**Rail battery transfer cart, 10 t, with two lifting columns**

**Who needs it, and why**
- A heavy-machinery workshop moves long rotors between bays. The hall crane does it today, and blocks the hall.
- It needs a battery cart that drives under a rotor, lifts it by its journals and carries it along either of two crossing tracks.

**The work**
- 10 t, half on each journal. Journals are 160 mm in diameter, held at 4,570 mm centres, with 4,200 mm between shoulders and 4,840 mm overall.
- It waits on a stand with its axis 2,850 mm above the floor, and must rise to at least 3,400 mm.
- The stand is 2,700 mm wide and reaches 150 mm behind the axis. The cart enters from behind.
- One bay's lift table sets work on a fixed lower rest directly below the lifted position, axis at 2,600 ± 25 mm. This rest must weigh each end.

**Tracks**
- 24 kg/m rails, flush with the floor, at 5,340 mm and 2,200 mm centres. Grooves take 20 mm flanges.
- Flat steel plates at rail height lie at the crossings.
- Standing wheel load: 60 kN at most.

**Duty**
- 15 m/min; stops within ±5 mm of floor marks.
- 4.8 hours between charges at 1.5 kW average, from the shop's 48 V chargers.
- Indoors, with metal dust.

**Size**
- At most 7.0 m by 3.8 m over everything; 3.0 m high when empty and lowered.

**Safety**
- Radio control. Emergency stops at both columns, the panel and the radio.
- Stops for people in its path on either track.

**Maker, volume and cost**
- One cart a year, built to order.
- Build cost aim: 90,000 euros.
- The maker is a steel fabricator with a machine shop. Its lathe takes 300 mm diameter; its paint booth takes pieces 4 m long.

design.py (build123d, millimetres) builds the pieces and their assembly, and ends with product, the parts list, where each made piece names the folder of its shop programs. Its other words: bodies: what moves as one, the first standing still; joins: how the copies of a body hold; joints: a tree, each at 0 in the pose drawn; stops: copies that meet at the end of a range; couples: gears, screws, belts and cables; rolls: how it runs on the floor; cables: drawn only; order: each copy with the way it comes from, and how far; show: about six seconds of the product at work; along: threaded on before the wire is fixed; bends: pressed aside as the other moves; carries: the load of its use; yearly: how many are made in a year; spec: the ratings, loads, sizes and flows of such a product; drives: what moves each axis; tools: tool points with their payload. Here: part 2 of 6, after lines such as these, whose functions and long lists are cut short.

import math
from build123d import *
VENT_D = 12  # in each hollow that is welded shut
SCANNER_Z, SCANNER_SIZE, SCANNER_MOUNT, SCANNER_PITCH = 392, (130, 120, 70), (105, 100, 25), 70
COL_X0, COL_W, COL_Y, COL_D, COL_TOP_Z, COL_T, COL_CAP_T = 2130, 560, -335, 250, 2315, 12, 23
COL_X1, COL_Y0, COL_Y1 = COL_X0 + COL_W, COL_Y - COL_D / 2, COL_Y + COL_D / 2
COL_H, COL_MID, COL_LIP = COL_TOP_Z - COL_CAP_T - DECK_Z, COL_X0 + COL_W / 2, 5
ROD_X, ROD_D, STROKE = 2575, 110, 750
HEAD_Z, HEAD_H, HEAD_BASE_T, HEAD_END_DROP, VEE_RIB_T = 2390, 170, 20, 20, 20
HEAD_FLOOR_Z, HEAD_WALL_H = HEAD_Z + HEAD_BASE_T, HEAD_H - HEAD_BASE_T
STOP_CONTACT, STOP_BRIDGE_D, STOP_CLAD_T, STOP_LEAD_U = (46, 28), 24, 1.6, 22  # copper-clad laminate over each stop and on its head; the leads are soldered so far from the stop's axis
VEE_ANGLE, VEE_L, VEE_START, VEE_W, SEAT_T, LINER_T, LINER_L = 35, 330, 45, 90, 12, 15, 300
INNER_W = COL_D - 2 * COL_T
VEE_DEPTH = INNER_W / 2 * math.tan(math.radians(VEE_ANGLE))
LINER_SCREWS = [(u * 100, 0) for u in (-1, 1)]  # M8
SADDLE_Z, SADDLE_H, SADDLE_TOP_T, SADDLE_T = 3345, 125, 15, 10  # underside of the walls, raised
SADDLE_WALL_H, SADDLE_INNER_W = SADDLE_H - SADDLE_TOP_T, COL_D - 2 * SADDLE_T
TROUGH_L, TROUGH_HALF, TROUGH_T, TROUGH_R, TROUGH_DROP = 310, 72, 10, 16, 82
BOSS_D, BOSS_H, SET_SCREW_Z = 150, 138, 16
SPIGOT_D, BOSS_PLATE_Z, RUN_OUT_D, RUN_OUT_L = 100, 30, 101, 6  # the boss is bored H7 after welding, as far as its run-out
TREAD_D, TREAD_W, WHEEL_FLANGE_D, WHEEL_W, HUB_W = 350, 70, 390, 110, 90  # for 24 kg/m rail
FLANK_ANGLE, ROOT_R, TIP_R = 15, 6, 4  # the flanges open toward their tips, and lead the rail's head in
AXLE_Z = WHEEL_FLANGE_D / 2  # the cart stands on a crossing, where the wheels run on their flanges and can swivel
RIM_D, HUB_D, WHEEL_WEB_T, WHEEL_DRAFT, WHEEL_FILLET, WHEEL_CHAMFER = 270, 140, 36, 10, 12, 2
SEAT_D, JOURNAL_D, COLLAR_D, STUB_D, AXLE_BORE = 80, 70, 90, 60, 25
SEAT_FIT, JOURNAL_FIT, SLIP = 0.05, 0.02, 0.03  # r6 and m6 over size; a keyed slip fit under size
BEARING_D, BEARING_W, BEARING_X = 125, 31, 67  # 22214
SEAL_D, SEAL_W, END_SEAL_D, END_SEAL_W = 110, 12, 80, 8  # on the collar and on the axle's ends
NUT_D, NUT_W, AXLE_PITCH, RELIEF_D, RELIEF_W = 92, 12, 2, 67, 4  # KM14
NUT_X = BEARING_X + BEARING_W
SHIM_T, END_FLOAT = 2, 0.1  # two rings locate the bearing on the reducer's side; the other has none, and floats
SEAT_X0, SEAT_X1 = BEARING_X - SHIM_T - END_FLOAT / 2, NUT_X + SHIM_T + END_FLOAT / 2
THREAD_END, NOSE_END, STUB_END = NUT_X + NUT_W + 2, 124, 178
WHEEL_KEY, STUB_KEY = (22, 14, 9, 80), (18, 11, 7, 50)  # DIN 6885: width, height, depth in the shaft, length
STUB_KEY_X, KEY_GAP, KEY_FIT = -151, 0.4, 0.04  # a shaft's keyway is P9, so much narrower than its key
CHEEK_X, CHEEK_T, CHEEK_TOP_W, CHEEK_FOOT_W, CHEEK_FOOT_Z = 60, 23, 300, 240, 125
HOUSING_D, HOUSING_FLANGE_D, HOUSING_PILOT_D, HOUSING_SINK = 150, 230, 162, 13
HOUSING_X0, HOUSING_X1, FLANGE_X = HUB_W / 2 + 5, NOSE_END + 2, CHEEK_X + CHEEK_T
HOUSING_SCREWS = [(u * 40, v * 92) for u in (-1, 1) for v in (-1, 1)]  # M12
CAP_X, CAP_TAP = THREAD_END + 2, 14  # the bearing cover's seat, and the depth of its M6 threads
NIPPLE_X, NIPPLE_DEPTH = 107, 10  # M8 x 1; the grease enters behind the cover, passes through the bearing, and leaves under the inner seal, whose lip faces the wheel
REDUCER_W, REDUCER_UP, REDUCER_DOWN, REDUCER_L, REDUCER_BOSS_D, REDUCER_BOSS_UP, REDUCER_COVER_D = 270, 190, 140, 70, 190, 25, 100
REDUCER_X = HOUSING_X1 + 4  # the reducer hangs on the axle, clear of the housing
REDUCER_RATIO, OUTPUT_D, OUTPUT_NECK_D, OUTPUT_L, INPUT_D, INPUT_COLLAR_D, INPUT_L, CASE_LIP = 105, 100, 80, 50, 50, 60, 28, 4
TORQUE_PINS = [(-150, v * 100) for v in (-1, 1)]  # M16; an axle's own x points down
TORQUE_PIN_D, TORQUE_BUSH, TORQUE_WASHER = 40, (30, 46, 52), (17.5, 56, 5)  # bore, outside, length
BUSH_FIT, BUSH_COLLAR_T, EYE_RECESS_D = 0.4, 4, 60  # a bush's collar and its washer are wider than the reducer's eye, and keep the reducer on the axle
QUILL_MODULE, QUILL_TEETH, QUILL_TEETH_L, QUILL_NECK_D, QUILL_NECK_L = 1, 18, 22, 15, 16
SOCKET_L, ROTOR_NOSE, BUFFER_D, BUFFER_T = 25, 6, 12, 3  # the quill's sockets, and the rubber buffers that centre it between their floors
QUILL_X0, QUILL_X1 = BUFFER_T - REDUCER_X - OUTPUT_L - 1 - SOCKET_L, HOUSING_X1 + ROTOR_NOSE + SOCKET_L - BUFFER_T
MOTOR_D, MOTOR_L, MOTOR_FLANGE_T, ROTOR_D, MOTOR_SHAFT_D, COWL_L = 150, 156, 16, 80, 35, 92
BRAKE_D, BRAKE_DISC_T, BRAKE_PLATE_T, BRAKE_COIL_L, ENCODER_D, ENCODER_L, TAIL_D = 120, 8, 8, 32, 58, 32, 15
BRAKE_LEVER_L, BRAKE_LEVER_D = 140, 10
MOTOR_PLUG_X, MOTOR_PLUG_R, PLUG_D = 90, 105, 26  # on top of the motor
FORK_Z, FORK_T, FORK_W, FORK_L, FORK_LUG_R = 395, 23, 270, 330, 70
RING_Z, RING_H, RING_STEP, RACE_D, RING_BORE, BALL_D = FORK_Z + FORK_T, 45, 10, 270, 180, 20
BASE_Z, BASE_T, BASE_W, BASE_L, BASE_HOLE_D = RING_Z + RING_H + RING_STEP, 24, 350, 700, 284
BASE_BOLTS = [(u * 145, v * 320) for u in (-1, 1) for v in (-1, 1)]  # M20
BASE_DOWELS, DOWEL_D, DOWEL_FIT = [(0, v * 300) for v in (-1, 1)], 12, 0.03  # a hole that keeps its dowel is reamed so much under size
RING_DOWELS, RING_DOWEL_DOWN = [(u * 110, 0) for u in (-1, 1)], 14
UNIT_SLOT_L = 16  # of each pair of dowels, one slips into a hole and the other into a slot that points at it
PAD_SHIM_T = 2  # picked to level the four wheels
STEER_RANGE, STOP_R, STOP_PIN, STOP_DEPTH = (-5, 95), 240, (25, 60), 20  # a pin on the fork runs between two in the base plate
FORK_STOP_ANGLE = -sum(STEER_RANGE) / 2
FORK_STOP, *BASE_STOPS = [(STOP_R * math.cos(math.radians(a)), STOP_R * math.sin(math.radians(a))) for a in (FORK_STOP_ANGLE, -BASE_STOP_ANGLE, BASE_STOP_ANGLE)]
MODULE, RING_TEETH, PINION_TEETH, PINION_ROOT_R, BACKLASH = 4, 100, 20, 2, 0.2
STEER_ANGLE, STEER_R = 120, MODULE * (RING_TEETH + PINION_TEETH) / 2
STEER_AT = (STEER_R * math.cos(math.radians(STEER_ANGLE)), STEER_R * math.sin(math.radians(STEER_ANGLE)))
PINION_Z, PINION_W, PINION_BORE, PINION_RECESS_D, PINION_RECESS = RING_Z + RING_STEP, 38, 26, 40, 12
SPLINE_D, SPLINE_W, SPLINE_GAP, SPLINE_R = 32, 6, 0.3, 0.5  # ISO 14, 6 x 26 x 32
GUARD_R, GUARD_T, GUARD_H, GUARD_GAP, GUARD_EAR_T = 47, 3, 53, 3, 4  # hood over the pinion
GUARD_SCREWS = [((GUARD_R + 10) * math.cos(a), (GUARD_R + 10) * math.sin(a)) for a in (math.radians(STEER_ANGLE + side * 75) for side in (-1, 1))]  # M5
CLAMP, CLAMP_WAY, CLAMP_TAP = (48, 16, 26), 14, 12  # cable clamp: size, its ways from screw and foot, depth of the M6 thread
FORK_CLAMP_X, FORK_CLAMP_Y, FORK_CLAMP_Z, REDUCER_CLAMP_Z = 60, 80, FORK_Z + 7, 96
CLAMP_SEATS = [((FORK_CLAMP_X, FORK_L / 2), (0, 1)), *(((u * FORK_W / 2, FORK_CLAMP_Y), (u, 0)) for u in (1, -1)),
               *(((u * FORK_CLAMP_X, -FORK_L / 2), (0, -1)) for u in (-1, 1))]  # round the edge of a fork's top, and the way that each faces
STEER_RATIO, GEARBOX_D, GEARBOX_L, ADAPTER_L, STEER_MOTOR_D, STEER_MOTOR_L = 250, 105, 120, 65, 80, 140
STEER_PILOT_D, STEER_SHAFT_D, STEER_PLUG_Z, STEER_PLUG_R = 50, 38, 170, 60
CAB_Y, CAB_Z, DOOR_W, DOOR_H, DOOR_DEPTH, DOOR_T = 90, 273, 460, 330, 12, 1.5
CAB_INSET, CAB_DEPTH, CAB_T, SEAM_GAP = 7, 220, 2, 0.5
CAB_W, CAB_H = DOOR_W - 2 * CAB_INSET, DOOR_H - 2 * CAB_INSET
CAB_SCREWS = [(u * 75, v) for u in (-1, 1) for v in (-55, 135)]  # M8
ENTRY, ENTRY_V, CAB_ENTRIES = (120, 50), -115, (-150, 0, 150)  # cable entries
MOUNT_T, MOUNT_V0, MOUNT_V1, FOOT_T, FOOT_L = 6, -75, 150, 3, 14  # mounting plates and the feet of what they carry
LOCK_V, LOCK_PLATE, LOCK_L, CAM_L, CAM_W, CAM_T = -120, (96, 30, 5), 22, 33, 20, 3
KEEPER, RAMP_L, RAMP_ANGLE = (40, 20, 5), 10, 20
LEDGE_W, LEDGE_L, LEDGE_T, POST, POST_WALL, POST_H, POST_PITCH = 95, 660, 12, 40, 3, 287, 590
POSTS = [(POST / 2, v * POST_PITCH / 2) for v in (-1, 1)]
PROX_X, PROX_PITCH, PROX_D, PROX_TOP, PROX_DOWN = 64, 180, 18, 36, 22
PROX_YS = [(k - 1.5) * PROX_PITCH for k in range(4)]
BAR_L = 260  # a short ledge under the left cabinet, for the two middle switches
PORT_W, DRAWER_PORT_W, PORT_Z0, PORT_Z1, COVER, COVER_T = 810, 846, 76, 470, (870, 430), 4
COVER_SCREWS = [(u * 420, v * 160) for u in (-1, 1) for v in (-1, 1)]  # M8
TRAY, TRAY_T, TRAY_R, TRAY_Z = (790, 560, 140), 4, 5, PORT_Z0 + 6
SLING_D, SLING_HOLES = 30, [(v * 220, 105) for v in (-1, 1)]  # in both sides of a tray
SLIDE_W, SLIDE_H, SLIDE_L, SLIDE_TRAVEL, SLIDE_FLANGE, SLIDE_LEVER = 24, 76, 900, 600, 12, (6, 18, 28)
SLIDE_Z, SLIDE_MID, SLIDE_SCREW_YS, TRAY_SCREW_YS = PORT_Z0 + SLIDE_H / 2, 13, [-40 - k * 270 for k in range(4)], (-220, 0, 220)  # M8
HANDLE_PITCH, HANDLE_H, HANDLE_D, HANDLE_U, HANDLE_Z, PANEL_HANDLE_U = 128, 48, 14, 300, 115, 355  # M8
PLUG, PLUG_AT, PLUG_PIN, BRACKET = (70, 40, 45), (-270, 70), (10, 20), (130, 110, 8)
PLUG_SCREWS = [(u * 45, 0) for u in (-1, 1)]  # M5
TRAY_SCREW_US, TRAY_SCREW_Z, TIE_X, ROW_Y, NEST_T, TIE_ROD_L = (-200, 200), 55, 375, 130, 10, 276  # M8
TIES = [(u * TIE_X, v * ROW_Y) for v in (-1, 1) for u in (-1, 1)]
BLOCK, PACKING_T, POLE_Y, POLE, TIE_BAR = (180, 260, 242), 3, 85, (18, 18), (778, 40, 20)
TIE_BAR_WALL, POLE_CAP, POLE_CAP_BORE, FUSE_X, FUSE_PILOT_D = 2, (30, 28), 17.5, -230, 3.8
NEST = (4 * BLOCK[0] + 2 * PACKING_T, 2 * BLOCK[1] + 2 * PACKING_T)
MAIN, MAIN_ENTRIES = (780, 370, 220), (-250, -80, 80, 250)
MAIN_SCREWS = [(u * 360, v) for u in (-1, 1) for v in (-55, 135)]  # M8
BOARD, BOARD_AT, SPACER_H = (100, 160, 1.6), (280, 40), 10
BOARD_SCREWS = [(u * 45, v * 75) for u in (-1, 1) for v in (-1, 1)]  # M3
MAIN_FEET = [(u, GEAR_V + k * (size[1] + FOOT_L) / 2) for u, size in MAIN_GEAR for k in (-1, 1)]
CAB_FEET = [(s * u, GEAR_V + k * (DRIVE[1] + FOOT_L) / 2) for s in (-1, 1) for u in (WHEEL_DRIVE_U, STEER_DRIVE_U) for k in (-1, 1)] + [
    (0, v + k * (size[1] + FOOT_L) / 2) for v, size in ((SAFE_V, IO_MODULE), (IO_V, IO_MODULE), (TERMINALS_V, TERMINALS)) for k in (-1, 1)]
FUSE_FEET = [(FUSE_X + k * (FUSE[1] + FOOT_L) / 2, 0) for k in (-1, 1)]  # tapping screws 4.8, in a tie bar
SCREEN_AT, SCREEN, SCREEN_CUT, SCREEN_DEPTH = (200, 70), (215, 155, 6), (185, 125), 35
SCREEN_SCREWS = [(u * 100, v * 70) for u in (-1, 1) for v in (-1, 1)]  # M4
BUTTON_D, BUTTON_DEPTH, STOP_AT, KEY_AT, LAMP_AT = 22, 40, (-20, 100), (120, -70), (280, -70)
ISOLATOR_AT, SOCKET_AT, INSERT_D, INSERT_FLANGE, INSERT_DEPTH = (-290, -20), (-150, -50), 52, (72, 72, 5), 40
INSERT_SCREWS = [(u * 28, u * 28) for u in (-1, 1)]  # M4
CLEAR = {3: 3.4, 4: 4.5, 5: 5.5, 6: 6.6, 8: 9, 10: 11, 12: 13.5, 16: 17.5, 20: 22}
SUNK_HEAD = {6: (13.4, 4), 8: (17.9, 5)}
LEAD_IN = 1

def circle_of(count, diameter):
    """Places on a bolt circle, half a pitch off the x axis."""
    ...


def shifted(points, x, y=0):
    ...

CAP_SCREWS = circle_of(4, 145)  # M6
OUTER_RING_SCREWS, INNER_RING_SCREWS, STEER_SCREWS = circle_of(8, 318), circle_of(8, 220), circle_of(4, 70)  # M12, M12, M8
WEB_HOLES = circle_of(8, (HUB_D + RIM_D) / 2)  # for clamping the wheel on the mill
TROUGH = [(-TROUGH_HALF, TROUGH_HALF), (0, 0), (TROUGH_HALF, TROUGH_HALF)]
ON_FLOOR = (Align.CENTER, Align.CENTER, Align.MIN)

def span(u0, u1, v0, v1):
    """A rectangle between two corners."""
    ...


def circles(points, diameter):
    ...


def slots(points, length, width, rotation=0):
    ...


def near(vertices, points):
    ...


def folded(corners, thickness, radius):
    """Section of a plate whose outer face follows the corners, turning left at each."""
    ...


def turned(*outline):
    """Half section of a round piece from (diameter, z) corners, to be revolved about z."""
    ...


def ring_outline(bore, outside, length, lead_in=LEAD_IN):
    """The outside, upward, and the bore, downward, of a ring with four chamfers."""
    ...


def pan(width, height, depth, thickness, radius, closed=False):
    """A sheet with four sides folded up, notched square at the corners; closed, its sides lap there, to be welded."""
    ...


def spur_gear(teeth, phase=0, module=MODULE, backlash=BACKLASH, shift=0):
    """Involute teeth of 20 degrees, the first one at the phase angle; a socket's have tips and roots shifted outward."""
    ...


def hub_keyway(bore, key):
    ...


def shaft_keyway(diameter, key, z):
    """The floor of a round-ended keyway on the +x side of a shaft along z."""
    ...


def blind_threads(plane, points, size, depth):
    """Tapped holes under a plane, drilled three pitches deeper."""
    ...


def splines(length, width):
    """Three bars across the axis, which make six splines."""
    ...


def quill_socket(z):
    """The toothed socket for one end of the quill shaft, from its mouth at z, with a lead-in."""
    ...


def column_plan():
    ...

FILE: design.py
def make_vee_rib():
    half = INNER_W / 2
    with BuildPart() as p:
        with BuildSketch() as s:
            Polygon((-half, 0), (half, 0), (half, HEAD_WALL_H), (0, HEAD_WALL_H - VEE_DEPTH), (-half, HEAD_WALL_H), align=None)
            fillet(near(s.vertices(), [(0, HEAD_WALL_H - VEE_DEPTH)]), VEE_RIB_T)
        extrude(amount=VEE_RIB_T)
    return p.part


def make_vee_seat():
    with BuildPart() as p:
        with BuildSketch():
            Rectangle(VEE_L, VEE_W)
            add(circles(LINER_SCREWS, 8), mode=Mode.SUBTRACT)
        extrude(amount=SEAT_T)
    return p.part


def make_vee_liner():
    with BuildPart() as p:
        Box(LINER_L, VEE_W, LINER_T, align=ON_FLOOR)
        with Locations(*[(x, y, LINER_T) for x, y in LINER_SCREWS]):
            CounterSinkHole(CLEAR[8] / 2, SUNK_HEAD[8][0] / 2, counter_sink_angle=90)
    return p.part


def make_stop_contact():
    """Glued under the head block, with its tab toward the load cell's middle. The copper below is split in two, which is not drawn"""
    with BuildPart() as p:
        extrude(slots([((STOP_CONTACT[0] - STOP_CONTACT[1]) / 2, 0)], *STOP_CONTACT), amount=STOP_CLAD_T)
    return p.part


def make_stop_bridge():
    """Glued on a tilt stop's head, copper up; it joins the contact's halves, and keeps them off the frame"""
    with BuildPart() as p:
        extrude(circles([(0, 0)], STOP_BRIDGE_D), amount=STOP_CLAD_T)
    return p.part


# ======== Saddles
def make_saddle_top():
    with BuildPart() as p:
        with BuildSketch():
            add(column_plan())
            add(span(COL_X0 - COL_LIP, COL_X0 + TROUGH_L, -TROUGH_HALF, TROUGH_HALF), mode=Mode.SUBTRACT)
            add(circles([(ROD_X, 0)], VENT_D), mode=Mode.SUBTRACT)  # lets the air out of the boss as the spigot enters
        extrude(amount=SADDLE_TOP_T)
    return p.part


def make_saddle_side():
    with BuildPart() as p:
        extrude(span(COL_X0, COL_X1, 0, SADDLE_WALL_H), amount=SADDLE_T)
    return p.part


def make_saddle_end():
    with BuildPart() as p:
        extrude(span(-SADDLE_INNER_W / 2, SADDLE_INNER_W / 2, 0, SADDLE_WALL_H), amount=SADDLE_T)
    return p.part


def make_boss_plate():
    """With the top, it takes the overhung load's 14 kN m from the walls into the boss"""
    with BuildPart() as p:
        with BuildSketch():
            add(span(COL_X0 + TROUGH_L + SADDLE_T, COL_X1 - SADDLE_T, -SADDLE_INNER_W / 2, SADDLE_INNER_W / 2))
            add(circles([(ROD_X, 0)], BOSS_D + 0.3), mode=Mode.SUBTRACT)
            add(circles([(ROD_X - BOSS_D / 2, BOSS_D / 2)], VENT_D), mode=Mode.SUBTRACT)
        extrude(amount=SADDLE_T)
    return p.part


def make_trough_rib():
    apex, reach = SADDLE_H - TROUGH_DROP, TROUGH_DROP - SADDLE_TOP_T
    with BuildPart() as p:
        with BuildSketch() as s:
            add(span(-SADDLE_INNER_W / 2, SADDLE_INNER_W / 2, 0, SADDLE_WALL_H))
            Polygon((0, apex), (reach, SADDLE_WALL_H), (-reach, SADDLE_WALL_H), align=None, mode=Mode.SUBTRACT)
            fillet(near(s.vertices(), [(0, apex)]), TROUGH_R + TROUGH_T)
        extrude(amount=SADDLE_T)
    return p.part


def make_saddle_trough():
    with BuildPart() as p:
        extrude(folded(TROUGH, TROUGH_T, TROUGH_R), amount=TROUGH_L, dir=(0, 0, 1))
    return p.part


BOSS_OUTSIDE = ring_outline(SPIGOT_D, BOSS_D, BOSS_H)[0]


def boss_bore(stock=0):
    """From the top down: run-out, seat and lead-in; stock is what boring takes off the seat's diameter."""
    seat, z = SPIGOT_D - stock, BOSS_H - RUN_OUT_L
    return [(RUN_OUT_D + 2 * LEAD_IN, BOSS_H), (RUN_OUT_D, BOSS_H - LEAD_IN), (RUN_OUT_D, z), (seat, z - (RUN_OUT_D - seat) / 2), (seat, LEAD_IN + stock / 2), (SPIGOT_D + 2 * LEAD_IN, 0)]


def make_saddle_boss():
    """Its close seat alone hands the overhung moment to the rod's spigot, at about 65 MPa; the top only rests on the rod's end."""
    with BuildPart() as p:
        revolve(turned(*BOSS_OUTSIDE, *boss_bore()), Axis.Z)
        extrude(Plane.XZ * circles([(0, SET_SCREW_Z)], 16), amount=BOSS_D, mode=Mode.SUBTRACT)
    return p.part


# ======== Wheel units
def base_outline():
    with BuildSketch(mode=Mode.PRIVATE) as s:
        RectangleRounded(BASE_W, BASE_L, 30)
        Circle(BASE_HOLE_D / 2, mode=Mode.SUBTRACT)
        add(circles(BASE_BOLTS, CLEAR[20]), mode=Mode.SUBTRACT)
    return s.sketch


def make_base_plate():
    with BuildPart() as p:
        with BuildSketch():
            add(base_outline())
            add(circles(BASE_DOWELS, DOWEL_D - DOWEL_FIT), mode=Mode.SUBTRACT)
            add(circles(BASE_STOPS, STOP_PIN[0] - DOWEL_FIT), mode=Mode.SUBTRACT)
            add(circles(OUTER_RING_SCREWS, 12), mode=Mode.SUBTRACT)
        extrude(amount=BASE_T)
    return p.part


def make_pad_shim():
    with BuildPart() as p:
        with BuildSketch():
            add(base_outline())
            add(circles(BASE_DOWELS, DOWEL_D + 0.5), mode=Mode.SUBTRACT)
        extrude(amount=PAD_SHIM_T)
    return p.part


def fork_top_plan():
    with BuildSketch(mode=Mode.PRIVATE) as s:
        RectangleRounded(FORK_W, FORK_L, 40)
        with Locations(Pos(*STEER_AT) * Rot(0, 0, STEER_ANGLE) * Pos(-FORK_LUG_R, 0)):
            SlotCenterToCenter(2 * FORK_LUG_R, 2 * FORK_LUG_R)
        with Locations(Pos(*FORK_STOP) * Rot(0, 0, FORK_STOP_ANGLE) * Pos(-2 * STOP_PIN[0], 0)):
            SlotCenterToCenter(4 * STOP_PIN[0], 2.4 * STOP_PIN[0])
    return s.sketch


def clamp_seat(at, way):
    """On the edge of a fork's top, with its x upright."""
    return Plane((*at, FORK_CLAMP_Z - FORK_Z), x_dir=(0, 0, 1), z_dir=(*way, 0))


def make_fork_top():
    with BuildPart() as p:
        with BuildSketch():
            add(fork_top_plan())
            add(circles([STEER_AT], STEER_PILOT_D), mode=Mode.SUBTRACT)
            add(circles(shifted(STEER_SCREWS, *STEER_AT), CLEAR[8]), mode=Mode.SUBTRACT)
            add(circles(INNER_RING_SCREWS, 12), mode=Mode.SUBTRACT)
            add(circles(RING_DOWELS[:1], DOWEL_D + SLIP), mode=Mode.SUBTRACT)
            add(slots(RING_DOWELS[1:], UNIT_SLOT_L, DOWEL_D + SLIP), mode=Mode.SUBTRACT)
            add(circles([FORK_STOP], STOP_PIN[0] - DOWEL_FIT), mode=Mode.SUBTRACT)
        extrude(amount=FORK_T)
        add(blind_threads(Plane.XY.offset(FORK_T), shifted(GUARD_SCREWS, *STEER_AT), 5, CLAMP_TAP), mode=Mode.SUBTRACT)
        for seat in CLAMP_SEATS:
            add(blind_threads(clamp_seat(*seat), [(0, 0)], 6, CLAMP_TAP), mode=Mode.SUBTRACT)
        with Locations((*STEER_AT, 0)):
            Cone(STEER_PILOT_D / 2 + LEAD_IN, STEER_PILOT_D / 2, LEAD_IN, align=ON_FLOOR, mode=Mode.SUBTRACT)
    return p.part


CHEEK_SCREWS, CHEEK_PINS = ([(v, -u) for u, v in points] for points in (HOUSING_SCREWS, TORQUE_PINS))


def cheek_outline(slot):
    """About the axle; the wheel set comes up into the slot."""
    top, foot = FORK_Z - AXLE_Z, CHEEK_FOOT_Z - AXLE_Z
    with BuildSketch(mode=Mode.PRIVATE) as s:
        Polygon((-CHEEK_FOOT_W / 2, foot), (CHEEK_FOOT_W / 2, foot), (CHEEK_TOP_W / 2, top), (-CHEEK_TOP_W / 2, top), align=None)
        fillet(s.vertices().group_by(Axis.Y)[0], 20)
        add(slots([(0, -HOUSING_D / 2)], HOUSING_D + slot, slot, 90), mode=Mode.SUBTRACT)
        chamfer(near(s.vertices(), [(u * slot / 2, foot) for u in (-1, 1)]), 5)
    return s.sketch


def make_fork_cheek():
    with BuildPart() as p:
        with BuildSketch():
            add(cheek_outline(HOUSING_D))
            add(circles(CHEEK_SCREWS, 12), mode=Mode.SUBTRACT)
            add(circles(CHEEK_PINS, 16), mode=Mode.SUBTRACT)
        extrude(amount=CHEEK_T)
    return p.part


def wheel_dish():
    """The cast hollow between hub and rim, on the wheel's +z side."""
    lean = (WHEEL_W - WHEEL_WEB_T) / 2 * math.tan(math.radians(WHEEL_DRAFT))
    floor = [(HUB_D / 2 + lean, WHEEL_WEB_T / 2), (RIM_D / 2 - lean, WHEEL_WEB_T / 2)]
    with BuildSketch(Plane.XZ, mode=Mode.PRIVATE) as s:
        Polygon(*floor, (RIM_D / 2 + lean, WHEEL_W - WHEEL_WEB_T / 2), (HUB_D / 2 - lean, WHEEL_W - WHEEL_WEB_T / 2), align=None)
        fillet(near(s.vertices(), floor), WHEEL_FILLET)
    return s.sketch


def wheel_section():
    root, tip = (TREAD_D, TREAD_W / 2), (WHEEL_FLANGE_D, TREAD_W / 2 + (WHEEL_FLANGE_D - TREAD_D) / 2 * math.tan(math.radians(FLANK_ANGLE)))
    web = (HUB_D + RIM_D) / 2
    side = [(SEAT_D, HUB_W / 2 - LEAD_IN), (SEAT_D + 2 * LEAD_IN, HUB_W / 2), (web, HUB_W / 2), (web, WHEEL_W / 2),
            (WHEEL_FLANGE_D - 2 * WHEEL_CHAMFER, WHEEL_W / 2), (WHEEL_FLANGE_D, WHEEL_W / 2 - WHEEL_CHAMFER), tip, root]
    with BuildSketch(Plane.XZ, mode=Mode.PRIVATE) as s:
        Polygon(*[(d / 2, z) for d, z in side], *[(d / 2, -z) for d, z in side[::-1]], align=None)
        for (d, z), radius in ((root, ROOT_R), (tip, TIP_R)):
            fillet(near(s.vertices(), [(d / 2, z), (d / 2, -z)]), radius)
    return s.sketch


def make_wheel():
    with BuildPart() as p:
        revolve(wheel_section(), Axis.Z)
        dish = revolve(wheel_dish(), Axis.Z, mode=Mode.SUBTRACT)
        mirror(dish, about=Plane.XY, mode=Mode.SUBTRACT)
        extrude(hub_keyway(SEAT_D, WHEEL_KEY) + circles(WEB_HOLES, CLEAR[8]), amount=WHEEL_W, both=True, mode=Mode.SUBTRACT)
    return p.part


RELIEF_X = NUT_X - RELIEF_W / 2


def axle_outline(stock=0):
    """From the reducer's end to the motor's; stock is what grinding takes off the diameter of the seats."""
    stub, journal, collar, seat = (d + stock for d in (STUB_D - SLIP, JOURNAL_D + JOURNAL_FIT, COLLAR_D, SEAT_D + SEAT_FIT))
    hub, c = HUB_W / 2, LEAD_IN + stock / 2
    return [(stub - 2 * c, -STUB_END), (stub, c - STUB_END), (stub, -THREAD_END), (RELIEF_D, -THREAD_END), (JOURNAL_D, 1.5 - THREAD_END), (JOURNAL_D, -NUT_X - 1),
            (journal, 1 - NUT_X), (journal, -BEARING_X), (collar - 2 * c, -BEARING_X), (collar, c - BEARING_X), (collar, -hub), (seat, -hub), (seat, hub - LEAD_IN - c),
            (seat - 2 * c, hub - LEAD_IN), (journal, hub - LEAD_IN), (journal, NUT_X - 1), (JOURNAL_D, NUT_X + 1), (JOURNAL_D, THREAD_END - 1.5), (RELIEF_D, THREAD_END),
            (stub, THREAD_END), (stub, NOSE_END - c), (stub - 2 * c, NOSE_END)]


def make_axle():
    """Hollow, for the quill shaft; M70 x 2 outside each journal."""
    with BuildPart() as p:
        revolve(turned((AXLE_BORE, -STUB_END), *axle_outline(), (AXLE_BORE, NOSE_END)), Axis.Z)
        for z in (RELIEF_X, -RELIEF_X - RELIEF_W):
            revolve(turned((RELIEF_D, z), (COLLAR_D, z), (COLLAR_D, z + RELIEF_W), (RELIEF_D, z + RELIEF_W)), Axis.Z, mode=Mode.SUBTRACT)
        extrude(shaft_keyway(SEAT_D, WHEEL_KEY, 0), amount=SEAT_D, mode=Mode.SUBTRACT)
        extrude(shaft_keyway(STUB_D, STUB_KEY, STUB_KEY_X), amount=SEAT_D, mode=Mode.SUBTRACT)
    return p.part


SPACER_OUTSIDE, SPACER_INSIDE = ring_outline(JOURNAL_D + 0.1, COLLAR_D, BEARING_X - HUB_W / 2)


def make_axle_spacer():
    with BuildPart() as p:
        revolve(turned(*SPACER_OUTSIDE, *SPACER_INSIDE), Axis.Z)
    return p.part


HOUSING_OUTSIDE = [(HOUSING_D - 0.1 - 2 * LEAD_IN, HOUSING_X0), (HOUSING_D - 0.1, HOUSING_X0 + LEAD_IN), (HOUSING_D - 0.1, FLANGE_X), (HOUSING_FLANGE_D - 2 * LEAD_IN, FLANGE_X),
                   (HOUSING_FLANGE_D, FLANGE_X + LEAD_IN), (HOUSING_FLANGE_D, HOUSING_X1 - LEAD_IN), (HOUSING_FLANGE_D - 2 * LEAD_IN, HOUSING_X1)]
HOUSING_OUTER_BORE = [(HOUSING_PILOT_D + 2 * LEAD_IN, HOUSING_X1), (HOUSING_PILOT_D, HOUSING_X1 - LEAD_IN), (HOUSING_PILOT_D, CAP_X), (BEARING_D + 2 * LEAD_IN, CAP_X),
                      (BEARING_D, CAP_X - LEAD_IN), (BEARING_D, SEAT_X0), (COLLAR_D + 6, SEAT_X0)]
HOUSING_INNER_BORE = [(COLLAR_D + 6, HOUSING_X0 + SEAL_W), (SEAL_D, HOUSING_X0 + SEAL_W), (SEAL_D, HOUSING_X0 + LEAD_IN), (SEAL_D + 2 * LEAD_IN, HOUSING_X0)]
GREASE_WAY_D = 7


def make_bearing_housing():
    """The seal is pressed in from the wheel's side, the bearing goes in from outside, and each has its shoulder."""
    with BuildPart() as p:
        revolve(turned(*HOUSING_OUTSIDE, *HOUSING_OUTER_BORE, *HOUSING_INNER_BORE), Axis.Z)
        with Locations(*[(x, y, HOUSING_X1) for x, y in HOUSING_SCREWS]):
            CounterBoreHole(CLEAR[12] / 2, 10, HOUSING_SINK)
        add(blind_threads(Plane.XY.offset(CAP_X), CAP_SCREWS, 6, CAP_TAP), mode=Mode.SUBTRACT)
        rim = Plane.XZ.offset(HOUSING_FLANGE_D / 2)
        extrude(rim * circles([(0, NIPPLE_X)], GREASE_WAY_D), amount=-HOUSING_FLANGE_D / 2, mode=Mode.SUBTRACT)
        extrude(rim * circles([(0, NIPPLE_X)], 8), amount=-NIPPLE_DEPTH, mode=Mode.SUBTRACT)
    return p.part


CAP_FACE, CAP_SPIGOT_D, CAP_D, CAP_BORE = CAP_X + END_SEAL_W, BEARING_D - 0.1, HOUSING_PILOT_D - 1, NUT_D + 8
CAP_OUTSIDE = [(CAP_SPIGOT_D - 2 * LEAD_IN, SEAT_X1), (CAP_SPIGOT_D, SEAT_X1 + LEAD_IN), (CAP_SPIGOT_D, CAP_X), (CAP_D, CAP_X), (CAP_D, CAP_FACE)]
CAP_INSIDE = [(END_SEAL_D + 2 * LEAD_IN, CAP_FACE), (END_SEAL_D, CAP_FACE - LEAD_IN), (END_SEAL_D, CAP_X), (JOURNAL_D + 2, CAP_X), (JOURNAL_D + 2, THREAD_END), (CAP_BORE, THREAD_END), (CAP_BORE, SEAT_X1)]


def make_bearing_cover():
    """Carries the outer seal. Whichever way it is screwed on, one of its four grease holes meets the nipple's"""
    with BuildPart() as p:
        revolve(turned(*CAP_OUTSIDE, *CAP_INSIDE), Axis.Z)
        with Locations(*[(x, y, CAP_FACE) for x, y in CAP_SCREWS]):
            CounterSinkHole(CLEAR[6] / 2, SUNK_HEAD[6][0] / 2, END_SEAL_W, counter_sink_angle=90)
        for plane in (Plane.XZ, Plane.YZ):
            extrude(plane * circles([(0, NIPPLE_X)], GREASE_WAY_D - 1), amount=BEARING_D, both=True, mode=Mode.SUBTRACT)
    return p.part


BUSH_X = REDUCER_X - 2
TORQUE_PIN = [(TORQUE_PIN_D, FLANGE_X), (TORQUE_PIN_D, BUSH_X), (TORQUE_BUSH[0], BUSH_X), (TORQUE_BUSH[0], BUSH_X + TORQUE_BUSH[2] - LEAD_IN), (TORQUE_BUSH[0] - 2 * LEAD_IN, BUSH_X + TORQUE_BUSH[2])]


def make_torque_pin():
    """Two of them take the reducer's torque, through rubber bushes"""
    with BuildPart() as p:
        revolve(turned((CLEAR[16], FLANGE_X), *TORQUE_PIN, (CLEAR[16], TORQUE_PIN[-1][1])), Axis.Z)
    return p.part


QUILL_L, QUILL_D = QUILL_X1 - QUILL_X0, QUILL_MODULE * (QUILL_TEETH + 2)
QUILL_END = [(QUILL_D - 4 * LEAD_IN, 0), (QUILL_D, 2 * LEAD_IN), (QUILL_D, QUILL_TEETH_L),
             (QUILL_NECK_D, QUILL_TEETH_L), (QUILL_NECK_D, QUILL_TEETH_L + QUILL_NECK_L), (QUILL_D, QUILL_TEETH_L + QUILL_NECK_L)]


def make_quill_shaft():
    """Leads the motor's torque through the axle to the reducer. It floats on its teeth, as a gear coupling does"""
    with BuildPart() as p:
        revolve(turned((0, 0), *QUILL_END, *[(d, QUILL_L - z) for d, z in QUILL_END[::-1]], (0, QUILL_L)), Axis.Z)
        for z in (0, QUILL_L - QUILL_TEETH_L):
            with BuildSketch(Plane.XY.offset(z)):
                Circle(QUILL_D)
                add(spur_gear(QUILL_TEETH, 0, QUILL_MODULE), mode=Mode.SUBTRACT)
            extrude(amount=QUILL_TEETH_L, dir=(0, 0, 1), mode=Mode.SUBTRACT)
    return p.part


def pinion_bore(stock=0):
    floor = PINION_W - PINION_RECESS
    return [(PINION_RECESS_D, PINION_W), (PINION_RECESS_D, floor), (PINION_BORE - stock, floor), (PINION_BORE - stock, LEAD_IN + stock / 2), (PINION_BORE + 2 * LEAD_IN, 0)]


def make_steer_pinion():
    with BuildPart() as p:
        with BuildSketch() as s:
            add(spur_gear(PINION_TEETH))
            fillet([v for v in s.vertices() if math.hypot(v.X, v.Y) < MODULE * (PINION_TEETH / 2 - 1.2)], PINION_ROOT_R)
        extrude(amount=PINION_W, dir=(0, 0, 1))
        revolve(turned((0, 0), (0, PINION_W), *pinion_bore()), Axis.Z, mode=Mode.SUBTRACT)
        fillet([e for e in p.edges().filter_by(GeomType.CIRCLE) if abs(2 * e.radius - PINION_RECESS_D) < 0.01 and e.arc_center.Z < PINION_W - 1], 0.8)
        extrude(splines(SPLINE_D + 2 * SPLINE_GAP, SPLINE_W), amount=PINION_W, mode=Mode.SUBTRACT)
    return p.part


def make_pinion_guard():
    """Drawn about the pinion; it ends just clear of the ring gear's tips, and keeps fingers out of the mesh"""
    inner, outer = 2 * GUARD_R, 2 * (GUARD_R + GUARD_T)
    with BuildPart() as p:
        with BuildSketch():
            with Locations(*[Pos(x, y) * Rot(0, 0, math.degrees(math.atan2(y, x))) * Pos(-5, 0) for x, y in GUARD_SCREWS]):
                SlotCenterToCenter(10, 13)
            Circle(GUARD_R + 1, mode=Mode.SUBTRACT)
            add(circles(GUARD_SCREWS, CLEAR[5]), mode=Mode.SUBTRACT)
        extrude(amount=GUARD_EAR_T)
        revolve(turned((inner, 0), (outer, 0), (outer, GUARD_H - 1), (outer - 2, GUARD_H), (0, GUARD_H), (0, GUARD_H - GUARD_T), (inner, GUARD_H - GUARD_T)), Axis.Z)
        extrude(circles([(-STEER_AT[0], -STEER_AT[1])], MODULE * (RING_TEETH + 2) + 2 * GUARD_GAP), amount=GUARD_H, mode=Mode.SUBTRACT)
    return p.part


# ======== Cabinets, drawers and fittings
def make_end_cabinet():
    with BuildPart() as p:
        add(pan(CAB_W, CAB_H, CAB_DEPTH, CAB_T, CAB_T, closed=True))
        with BuildSketch():
            add(slots([(u, ENTRY_V) for u in CAB_ENTRIES], *ENTRY))
            add(circles(CAB_SCREWS, CLEAR[8]))
        extrude(amount=CAB_T, mode=Mode.SUBTRACT)
    return p.part


def make_cabinet_door():
    with BuildPart() as p:
        add(pan(DOOR_W, DOOR_H, DOOR_DEPTH, DOOR_T, DOOR_T))
        extrude(circles([(0, LOCK_V)], BUTTON_D + 0.4), amount=DOOR_T, mode=Mode.SUBTRACT)
    return p.part


def make_lock_keeper():
    """The cam runs up its ramp, and draws the door onto the gasket."""
    width, height, thickness = KEEPER
    with BuildPart() as p:
        with BuildSketch(Plane.YZ):
            Polygon((0, 0), (height - RAMP_L, 0), (height, RAMP_L * math.tan(math.radians(RAMP_ANGLE))), (height, thickness), (0, thickness), align=None)
        extrude(amount=width / 2, both=True)
    return p.part

def make_lock_cam():
    with BuildPart() as p:
        with BuildSketch():
            add(slots([((CAM_L - CAM_W / 2) / 2, 0)], CAM_L + CAM_W / 2, CAM_W))
            Rectangle(8.2, 8.2, mode=Mode.SUBTRACT)
        extrude(amount=CAM_T)
    return p.part


def make_drive_plate():
    """Mounting plate and heat spreader of an end cabinet."""
    with BuildPart() as p:
        with BuildSketch():
            add(span(7 - CAB_W / 2, CAB_W / 2 - 7, MOUNT_V0, MOUNT_V1))
            add(circles(CAB_SCREWS, CLEAR[8]), mode=Mode.SUBTRACT)
            add(circles(CAB_FEET, 5), mode=Mode.SUBTRACT)
        extrude(amount=MOUNT_T)
    return p.part


def make_main_cabinet():
    with BuildPart() as p:
        add(pan(*MAIN, CAB_T, CAB_T, closed=True))
        with BuildSketch():
            add(slots([(u, ENTRY_V) for u in MAIN_ENTRIES], *ENTRY))
            add(circles(MAIN_SCREWS, CLEAR[8]))
        extrude(amount=CAB_T, mode=Mode.SUBTRACT)
    return p.part


def make_main_plate():
    with BuildPart() as p:
        with BuildSketch():
            add(span(12 - MAIN[0] / 2, MAIN[0] / 2 - 12, MOUNT_V0, MOUNT_V1))
            add(circles(MAIN_SCREWS, CLEAR[8]), mode=Mode.SUBTRACT)
            add(circles(MAIN_FEET, 5), mode=Mode.SUBTRACT)
            add(circles(shifted(BOARD_SCREWS, *BOARD_AT), 3), mode=Mode.SUBTRACT)
        extrude(amount=MOUNT_T)
    return p.part


PANEL_SCREWS = shifted(SCREEN_SCREWS, *SCREEN_AT) + shifted(INSERT_SCREWS, *ISOLATOR_AT) + shifted(INSERT_SCREWS, *SOCKET_AT)
BUTTONS = [STOP_AT, KEY_AT, LAMP_AT]
PANEL_HANDLE_SCREWS = [(u * PANEL_HANDLE_U, v * HANDLE_PITCH / 2) for u in (-1, 1) for v in (-1, 1)]


def make_operator_panel():
    with BuildPart() as p:
        with BuildSketch():
            RectangleRounded(*COVER, 10)
            add(circles(COVER_SCREWS + PANEL_HANDLE_SCREWS, CLEAR[8]), mode=Mode.SUBTRACT)
            with Locations(SCREEN_AT):
                RectangleRounded(*SCREEN_CUT, 2, mode=Mode.SUBTRACT)
            add(circles(BUTTONS, BUTTON_D + 0.4), mode=Mode.SUBTRACT)  # 22 mm control units
            add(circles([ISOLATOR_AT, SOCKET_AT], INSERT_D + 1), mode=Mode.SUBTRACT)
            add(circles(PANEL_SCREWS, 4), mode=Mode.SUBTRACT)
        extrude(amount=COVER_T)
    return p.part


HANDLE_US = [u * HANDLE_U + v * HANDLE_PITCH / 2 for u in (-1, 1) for v in (-1, 1)]
DRAWER_SCREWS, HANDLE_SCREWS = [(u, TRAY_Z + TRAY_SCREW_Z - CAB_Z) for u in TRAY_SCREW_US], [(u, TRAY_Z + HANDLE_Z - CAB_Z) for u in HANDLE_US]


def make_drawer_front():
    """Slotted, to let air in to the battery and the power pack."""
    with BuildPart() as p:
        with BuildSketch():
            RectangleRounded(*COVER, 10)
            add(circles(DRAWER_SCREWS + HANDLE_SCREWS, CLEAR[8]), mode=Mode.SUBTRACT)
            add(slots([(u * (TRAY[0] / 2 + SLIDE_MID), SLIDE_Z - CAB_Z) for u in (-1, 1)], 2 * SLIDE_LEVER[1], SLIDE_LEVER[0] + 2, 90), mode=Mode.SUBTRACT)
            with Locations((0, 90)):
                with GridLocations(180, 25, 4, 6):
                    SlotOverall(140, 8, mode=Mode.SUBTRACT)
        extrude(amount=COVER_T)
    return p.part


def make_drawer_tray():
    with BuildPart() as p:
        add(pan(*TRAY, TRAY_T, TRAY_R))
        extrude(Plane.XZ * circles([(u, TRAY_SCREW_Z) for u in TRAY_SCREW_US] + [(u, HANDLE_Z) for u in HANDLE_US], CLEAR[8]), amount=-TRAY[1], mode=Mode.SUBTRACT)
        extrude(Plane.XZ * circles(shifted(PLUG_SCREWS, *PLUG_AT), 5), amount=TRAY[1], mode=Mode.SUBTRACT)
        with BuildSketch(Plane.YZ):
            add(circles([(y, SLIDE_Z - TRAY_Z) for y in TRAY_SCREW_YS], CLEAR[8]))
            add(circles(SLING_HOLES, SLING_D))
        extrude(amount=TRAY[0], both=True, mode=Mode.SUBTRACT)
    return p.part


def make_drawer_frame():
    """Lies in the tray: its window locates the battery blocks, and its threads take the tie rods or the power pack's screws."""
    with BuildPart() as p:
        with BuildSketch():
            RectangleRounded(*(size - 2 * (TRAY_T + TRAY_R) for size in TRAY[:2]), 10)
            RectangleRounded(*NEST, 5, mode=Mode.SUBTRACT)
            add(circles(TIES, 8), mode=Mode.SUBTRACT)
        extrude(amount=NEST_T)
    return p.part


def make_tie_bar():
    """Rectangular tube, stiff enough to hold the middle blocks down too."""
    with BuildPart() as p:
        with BuildSketch(Plane.YZ), Locations((0, TIE_BAR[2] / 2)):
            RectangleRounded(*TIE_BAR[1:], 2 * TIE_BAR_WALL)
            RectangleRounded(*(size - 2 * TIE_BAR_WALL for size in TIE_BAR[1:]), TIE_BAR_WALL, mode=Mode.SUBTRACT)
        extrude(amount=TIE_BAR[0] / 2, both=True)
        extrude(circles([(-TIE_X, 0), (TIE_X, 0)], CLEAR[8]), amount=TIE_BAR[2], mode=Mode.SUBTRACT)
        extrude(Plane.XY.offset(TIE_BAR[2]) * circles(FUSE_FEET, FUSE_PILOT_D), amount=-TIE_BAR_WALL, mode=Mode.SUBTRACT)
    return p.part


def make_scanner_mount():
    with BuildPart() as p:
        with BuildSketch():
            RectangleRounded(*SCANNER_MOUNT[:2], 5)
            Circle(13, mode=Mode.SUBTRACT)
            add(circles([(0, -SCANNER_PITCH / 2), (0, SCANNER_PITCH / 2)], CLEAR[8]), mode=Mode.SUBTRACT)
        extrude(amount=SCANNER_MOUNT[2])
    return p.part


PROX_HOLES = [(PROX_X, y) for y in PROX_YS]


def make_sensor_ledge():
    with BuildPart() as p:
        with BuildSketch() as s:
            add(span(0, LEDGE_W, -LEDGE_L / 2, LEDGE_L / 2))
            fillet(s.vertices().group_by(Axis.X)[-1], 8)
            add(circles(PROX_HOLES, PROX_D), mode=Mode.SUBTRACT)  # M18 x 1
            add(circles(POSTS, VENT_D), mode=Mode.SUBTRACT)
            add(slots([(PROX_X, k * PROX_PITCH) for k in (-1, 0, 1)], 70, PROX_D + 1, 90), mode=Mode.SUBTRACT)
        extrude(amount=LEDGE_T)
    return p.part


def make_sensor_bar():
    """With it the left end finds the stopping place too, so that the cart stops square"""
    with BuildPart() as p:
        with BuildSketch() as s:
            add(span(0, LEDGE_W, -BAR_L / 2, BAR_L / 2))
            fillet(s.vertices().group_by(Axis.X)[-1], 8)
            add(circles(PROX_HOLES[1:3], PROX_D), mode=Mode.SUBTRACT)  # M18 x 1
        extrude(amount=LEDGE_T)
    return p.part


def make_ledge_post():
    with BuildPart() as p:
        with BuildSketch():
            RectangleRounded(POST, POST, 2 * POST_WALL)
            RectangleRounded(POST - 2 * POST_WALL, POST - 2 * POST_WALL, POST_WALL, mode=Mode.SUBTRACT)
        extrude(amount=POST_H)
    return p.part


def make_post_cap():
    with BuildPart() as p:
        with BuildSketch():
            RectangleRounded(POST, POST, 2 * POST_WALL)
        extrude(amount=POST_WALL)
    return p.part


def make_control_board():
    with BuildPart() as p:
        with BuildSketch():
            Rectangle(*BOARD[:2])
            add(circles(BOARD_SCREWS, 3.2), mode=Mode.SUBTRACT)
        extrude(amount=BOARD[2])
    return p.part


# ======== Bought: the wheel unit's parts
def ring_screw_holes(points, z, way):
    """Counterbored holes for M12 cap screws through a slewing ring, from its face at z."""
    with BuildPart(mode=Mode.PRIVATE) as p:
        extrude(Plane.XY.offset(z) * circles(points, CLEAR[12]), amount=way * RING_H)
        extrude(Plane.XY.offset(z) * circles(points, 20), amount=way * RING_SINK)
    return p.part


RING_SINK = 13


def make_ring_gear():
    """The slewing ring's fixed outer ring, with a spigot for the base plate."""
    with BuildPart() as p:
        extrude(Plane.XY.offset(RING_STEP) * spur_gear(RING_TEETH, 180 / RING_TEETH), amount=RING_H, dir=(0, 0, 1))
        extrude(Plane.XY.offset(RING_STEP + RING_H) * circles([(0, 0)], BASE_HOLE_D - 0.5), amount=5)
        Cylinder(RACE_D / 2 + 1, 2 * RING_H, align=ON_FLOOR, mode=Mode.SUBTRACT)
        with Locations((0, 0, (RING_H + RING_STEP) / 2)):
            Torus(RACE_D / 2, BALL_D / 2 + 0.05, mode=Mode.SUBTRACT)
        add(ring_screw_holes(OUTER_RING_SCREWS, RING_STEP, 1), mode=Mode.SUBTRACT)
    return p.part


def make_ring_inner():
    """The turning inner ring, with the path of its balls; it keeps both dowels."""
    with BuildPart() as p:
        revolve(turned((RING_BORE, 0), (RACE_D - 2, 0), (RACE_D - 2, RING_H), (RING_BORE, RING_H)), Axis.Z)
        with Locations((0, 0, (RING_H + RING_STEP) / 2)):
            Torus(RACE_D / 2, BALL_D / 2)
        add(ring_screw_holes(INNER_RING_SCREWS, RING_H, -1), mode=Mode.SUBTRACT)
        extrude(circles(RING_DOWELS, DOWEL_D - DOWEL_FIT), amount=RING_H, mode=Mode.SUBTRACT)
    return p.part


def make_bearing_inner():
    """Inner ring with its two rows of barrel rollers."""
    with BuildPart() as p:
        revolve(turned((JOURNAL_D, 0), (88, 0), (88, 3), (108, 3), (113, BEARING_W / 2), (108, BEARING_W - 3), (88, BEARING_W - 3), (88, BEARING_W), (JOURNAL_D, BEARING_W)), Axis.Z)
    return p.part


def make_bearing_outer():
    with BuildPart() as p:
        revolve(turned((108.1, 0), (BEARING_D, 0), (BEARING_D, BEARING_W), (108.1, BEARING_W), (108.1, BEARING_W - 3), (113.1, BEARING_W / 2), (108.1, 3)), Axis.Z)
    return p.part


def make_bearing_shim():
    outside, inside = ring_outline(113, BEARING_D - 0.2, SHIM_T, 0.6)
    with BuildPart() as p:
        revolve(turned(*outside, *inside), Axis.Z)
    return p.part


def make_shaft_seal(shaft, outside, width):
    with BuildPart() as p:
        revolve(turned((shaft + 2, 0), (outside, 0), (outside, width), (outside - 5, width), (outside - 5, 2.5), (shaft + 7, 2.5),
                       (shaft + 5, width - 2), (shaft, width - 2), (shaft, width - 4)), Axis.Z)
    return p.part


def make_locknut():
    with BuildPart() as p:
        revolve(turned((JOURNAL_D, 0), (NUT_D - 7, 0), (NUT_D, 2), (NUT_D, NUT_W), (JOURNAL_D, NUT_W)), Axis.Z)
        with PolarLocations(NUT_D / 2, 4):
            Box(7, 8, NUT_W, align=ON_FLOOR, mode=Mode.SUBTRACT)
    return p.part


def make_key(key):
    """Lies on the floor of its keyway at x = 0."""
    with BuildPart() as p:
        extrude(Plane.YZ * slots([(0, 0)], key[3], key[0], 90), amount=key[1])
    return p.part


def make_grease_nipple():
    with BuildPart() as p:
        revolve(turned((0, -6), (8, -6), (8, 0), (8, 5), (4.5, 7), (6.5, 10), (4, 13), (0, 13)), Axis.Z)
        with BuildSketch():
            RegularPolygon(4.5, 6, major_radius=False)
        extrude(amount=4)
    return p.part


BUSH_COLLAR_Z = TORQUE_BUSH[2] - BUSH_COLLAR_T


def make_torque_bush():
    bore, outside, length = TORQUE_BUSH
    with BuildPart() as p:
        revolve(turned((bore, 0), (outside - 2 * LEAD_IN, 0), (outside + BUSH_FIT, 2 * LEAD_IN), (outside + BUSH_FIT, BUSH_COLLAR_Z),
                       (TORQUE_WASHER[1], BUSH_COLLAR_Z), (TORQUE_WASHER[1], length), (bore, length)), Axis.Z)
    return p.part


def make_reducer_case():
    """Flat shaft-mounted gear case, with a recessed eye for a torque bush at each top corner; its x points down."""
    hub_end, input_end = OUTPUT_L + INPUT_L / 2 + 0.1, OUTPUT_L + INPUT_L + 1.2
    with BuildPart() as p:
        with BuildSketch():
            with Locations(((REDUCER_DOWN - REDUCER_UP) / 2, 0)):
                RectangleRounded(REDUCER_UP + REDUCER_DOWN, REDUCER_W, 30)
        extrude(amount=REDUCER_L)
        fillet(p.edges().group_by(Axis.Z)[-1], 4)
        with Locations((-REDUCER_BOSS_UP, 0, REDUCER_L)):
            Cone(REDUCER_BOSS_D / 2, REDUCER_BOSS_D / 2 - 4, 8, align=ON_FLOOR)
        with Locations((0, 0, REDUCER_L + 8)):
            Cone(REDUCER_COVER_D / 2, REDUCER_COVER_D / 2 - 3, 6, align=ON_FLOOR)
        with BuildSketch(Plane.XY.offset(REDUCER_L)):  # the case's own bolts
            with Locations(*[(x, v * (REDUCER_W / 2 - 22)) for x in (-REDUCER_BOSS_UP, REDUCER_DOWN - 28) for v in (-1, 1)]):
                RegularPolygon(8, 6, major_radius=False)
        extrude(amount=6)
        revolve(turned((0, 0), (OUTPUT_NECK_D + 0.1, 0), (OUTPUT_NECK_D + 0.1, CASE_LIP - 0.1), (OUTPUT_D + 0.1, CASE_LIP - 0.1), (OUTPUT_D + 0.1, hub_end),
                       (INPUT_COLLAR_D + 0.1, hub_end), (INPUT_COLLAR_D + 0.1, input_end), (0, input_end)), Axis.Z, mode=Mode.SUBTRACT)
        extrude(circles(TORQUE_PINS, TORQUE_BUSH[1]), amount=REDUCER_L, mode=Mode.SUBTRACT)
        extrude(Plane.XY.offset(BUSH_X + BUSH_COLLAR_Z - REDUCER_X) * circles(TORQUE_PINS, EYE_RECESS_D), amount=REDUCER_L, mode=Mode.SUBTRACT)
        extrude(Plane.XY.offset(REDUCER_L) * circles([(AXLE_Z - REDUCER_CLAMP_Z, 0)], 6), amount=-CLAMP_TAP, mode=Mode.SUBTRACT)
    return p.part


def make_reducer_output():
    """Hollow hub. Its floor bears on the axle's end, and keeps it clear of the bearing cover; the input runs in its far end."""
    mouth, floor, end = NOSE_END + 1 - REDUCER_X, STUB_END - REDUCER_X, OUTPUT_L + INPUT_L / 2
    with BuildPart() as p:
        revolve(turned((STUB_D, mouth + LEAD_IN), (STUB_D + 2 * LEAD_IN, mouth), (OUTPUT_NECK_D, mouth), (OUTPUT_NECK_D, CASE_LIP), (OUTPUT_D, CASE_LIP), (OUTPUT_D, end),
                       (INPUT_D + 0.1, end), (INPUT_D + 0.1, floor), (STUB_D, floor)), Axis.Z)
        extrude(Plane.XY.offset(floor) * hub_keyway(STUB_D, STUB_KEY), amount=mouth - floor, mode=Mode.SUBTRACT)
    return p.part


def make_reducer_input():
    with BuildPart() as p:
        revolve(turned((0, 0), (INPUT_D, 0), (INPUT_D, INPUT_L / 2 - 0.9), (INPUT_COLLAR_D, INPUT_L / 2 - 0.9), (INPUT_COLLAR_D, INPUT_L), (0, INPUT_L)), Axis.Z)
        add(quill_socket(0), mode=Mode.SUBTRACT)
    return p.part


def make_quill_buffer():
    with BuildPart() as p:
        Cylinder(BUFFER_D / 2, BUFFER_T, align=ON_FLOOR)
    return p.part


def make_drive_motor():
    """Flange, ribbed housing and stator, with the socket for the motor's one cable."""
    with BuildPart() as p:
        Cylinder(HOUSING_FLANGE_D / 2, MOTOR_FLANGE_T, align=ON_FLOOR)
        with BuildSketch():
            Circle(MOTOR_D / 2 - 8)
            with PolarLocations(MOTOR_D / 2 - 6, 24):
                Rectangle(12, 4)
        extrude(amount=MOTOR_L)
        revolve(turned((HOUSING_PILOT_D - 20, -3), (HOUSING_PILOT_D - 1, -3), (HOUSING_PILOT_D - SLIP, -2.5), (HOUSING_PILOT_D - SLIP, 0), (HOUSING_PILOT_D - 20, 0)), Axis.Z)
        with Locations((-MOTOR_D / 2, 0, MOTOR_PLUG_X)):
            Box(30, 50, 60)
        extrude(Plane.YZ * circles([(0, MOTOR_PLUG_X)], PLUG_D), amount=-MOTOR_PLUG_R)
        revolve(turned((0, 0), (MOTOR_SHAFT_D + 0.1, 0), (MOTOR_SHAFT_D + 0.1, 39.5), (ROTOR_D + 1, 39.5), (ROTOR_D + 1, MOTOR_L - 19.5),
                       (MOTOR_SHAFT_D + 0.1, MOTOR_L - 19.5), (MOTOR_SHAFT_D + 0.1, MOTOR_L), (0, MOTOR_L)), Axis.Z, mode=Mode.SUBTRACT)
        extrude(circles(HOUSING_SCREWS, CLEAR[12]), amount=MOTOR_FLANGE_T, mode=Mode.SUBTRACT)
    return p.part


BRAKE_PLATE_Z = MOTOR_L + BRAKE_DISC_T + 0.2
BRAKE_COIL_Z = BRAKE_PLATE_Z + BRAKE_PLATE_T
ENCODER_Z = BRAKE_COIL_Z + BRAKE_COIL_L
BRAKE_LEVER_Z = BRAKE_COIL_Z + BRAKE_COIL_L / 2


def make_drive_rotor():
    """With a socket for the quill shaft, and a tail for brake and encoder."""
    with BuildPart() as p:
        revolve(turned((0, ROTOR_NOSE), (MOTOR_SHAFT_D, ROTOR_NOSE), (MOTOR_SHAFT_D, 40), (ROTOR_D, 40), (ROTOR_D, MOTOR_L - 20), (MOTOR_SHAFT_D, MOTOR_L - 20),
                       (MOTOR_SHAFT_D, MOTOR_L), (TAIL_D, MOTOR_L), (TAIL_D, ENCODER_Z + 20), (0, ENCODER_Z + 20)), Axis.Z)
        add(quill_socket(ROTOR_NOSE), mode=Mode.SUBTRACT)
    return p.part


def make_brake_disc():
    """Friction disc on its toothed hub."""
    with BuildPart() as p:
        revolve(turned((TAIL_D, 0), (MOTOR_SHAFT_D - 1, 0), (MOTOR_SHAFT_D - 1, 0.1), (BRAKE_D - 26, 0.1), (BRAKE_D - 26, BRAKE_DISC_T + 0.1), (MOTOR_SHAFT_D - 1, BRAKE_DISC_T + 0.1),
                       (MOTOR_SHAFT_D - 1, 2 * BRAKE_DISC_T), (TAIL_D, 2 * BRAKE_DISC_T)), Axis.Z)
    return p.part


BRAKE_POSTS = circle_of(3, BRAKE_D - 13)


def make_brake_plate():
    with BuildPart() as p:
        with BuildSketch():
            Circle(BRAKE_D / 2)
            Circle(MOTOR_SHAFT_D / 2 + 2, mode=Mode.SUBTRACT)
            add(circles(BRAKE_POSTS, 8.1), mode=Mode.SUBTRACT)
        extrude(amount=BRAKE_PLATE_T)
    return p.part


def make_brake_coil():
    """Coil housing with the springs, on three posts."""
    with BuildPart() as p:
        revolve(turned((MOTOR_SHAFT_D + 4, 0), (BRAKE_D, 0), (BRAKE_D, BRAKE_COIL_L), (MOTOR_SHAFT_D + 4, BRAKE_COIL_L)), Axis.Z)
        extrude(circles(BRAKE_POSTS, 8), amount=MOTOR_L - BRAKE_COIL_Z)
    return p.part


def make_brake_lever():
    """Hand release, for towing: a yoke round the coil, and a handle that latches."""
    with BuildPart() as p:
        with BuildSketch(Plane.XY.offset(-BRAKE_LEVER_D / 2)):
            Circle(BRAKE_D / 2 + 4)
            Circle(BRAKE_D / 2, mode=Mode.SUBTRACT)
            add(span(BRAKE_LEVER_D, BRAKE_D, -BRAKE_D, BRAKE_D), mode=Mode.SUBTRACT)
        extrude(amount=BRAKE_LEVER_D)
        extrude(Plane.YZ.offset(-BRAKE_D / 2 - 2) * circles([(0, 0)], BRAKE_LEVER_D - 2), amount=BRAKE_D / 2 + 2 - BRAKE_LEVER_L)
        extrude(Plane.YZ.offset(-BRAKE_LEVER_L) * circles([(0, 0)], 2 * BRAKE_LEVER_D), amount=30)
    return p.part


def make_wheel_encoder():
    with BuildPart() as p:
        Cylinder(ENCODER_D / 2, ENCODER_L, align=ON_FLOOR)
        Cylinder(TAIL_D / 2 + 0.05, 22, align=ON_FLOOR, mode=Mode.SUBTRACT)
    return p.part


def make_motor_cowl():
    inner = MOTOR_D - 20
    with BuildPart() as p:
        revolve(turned((inner, 0), (inner + 4, 0), (inner + 4, COWL_L - 12), (inner - 20, COWL_L), (0, COWL_L), (0, COWL_L - 2), (inner - 22, COWL_L - 2), (inner, COWL_L - 13)), Axis.Z)
        extrude(Plane.YZ * slots([(0, BRAKE_LEVER_Z - MOTOR_L)], 3 * BRAKE_LEVER_D, BRAKE_LEVER_D, 90), amount=-inner, mode=Mode.SUBTRACT)
    return p.part


# The steering gearmotor hangs from z = 0, the underside of the fork's top.
CARRIER_L = 60
ADAPTER_Z, STEER_MOTOR_Z = -GEARBOX_L, -GEARBOX_L - ADAPTER_L
STEER_SHOULDER = PINION_Z - FORK_Z
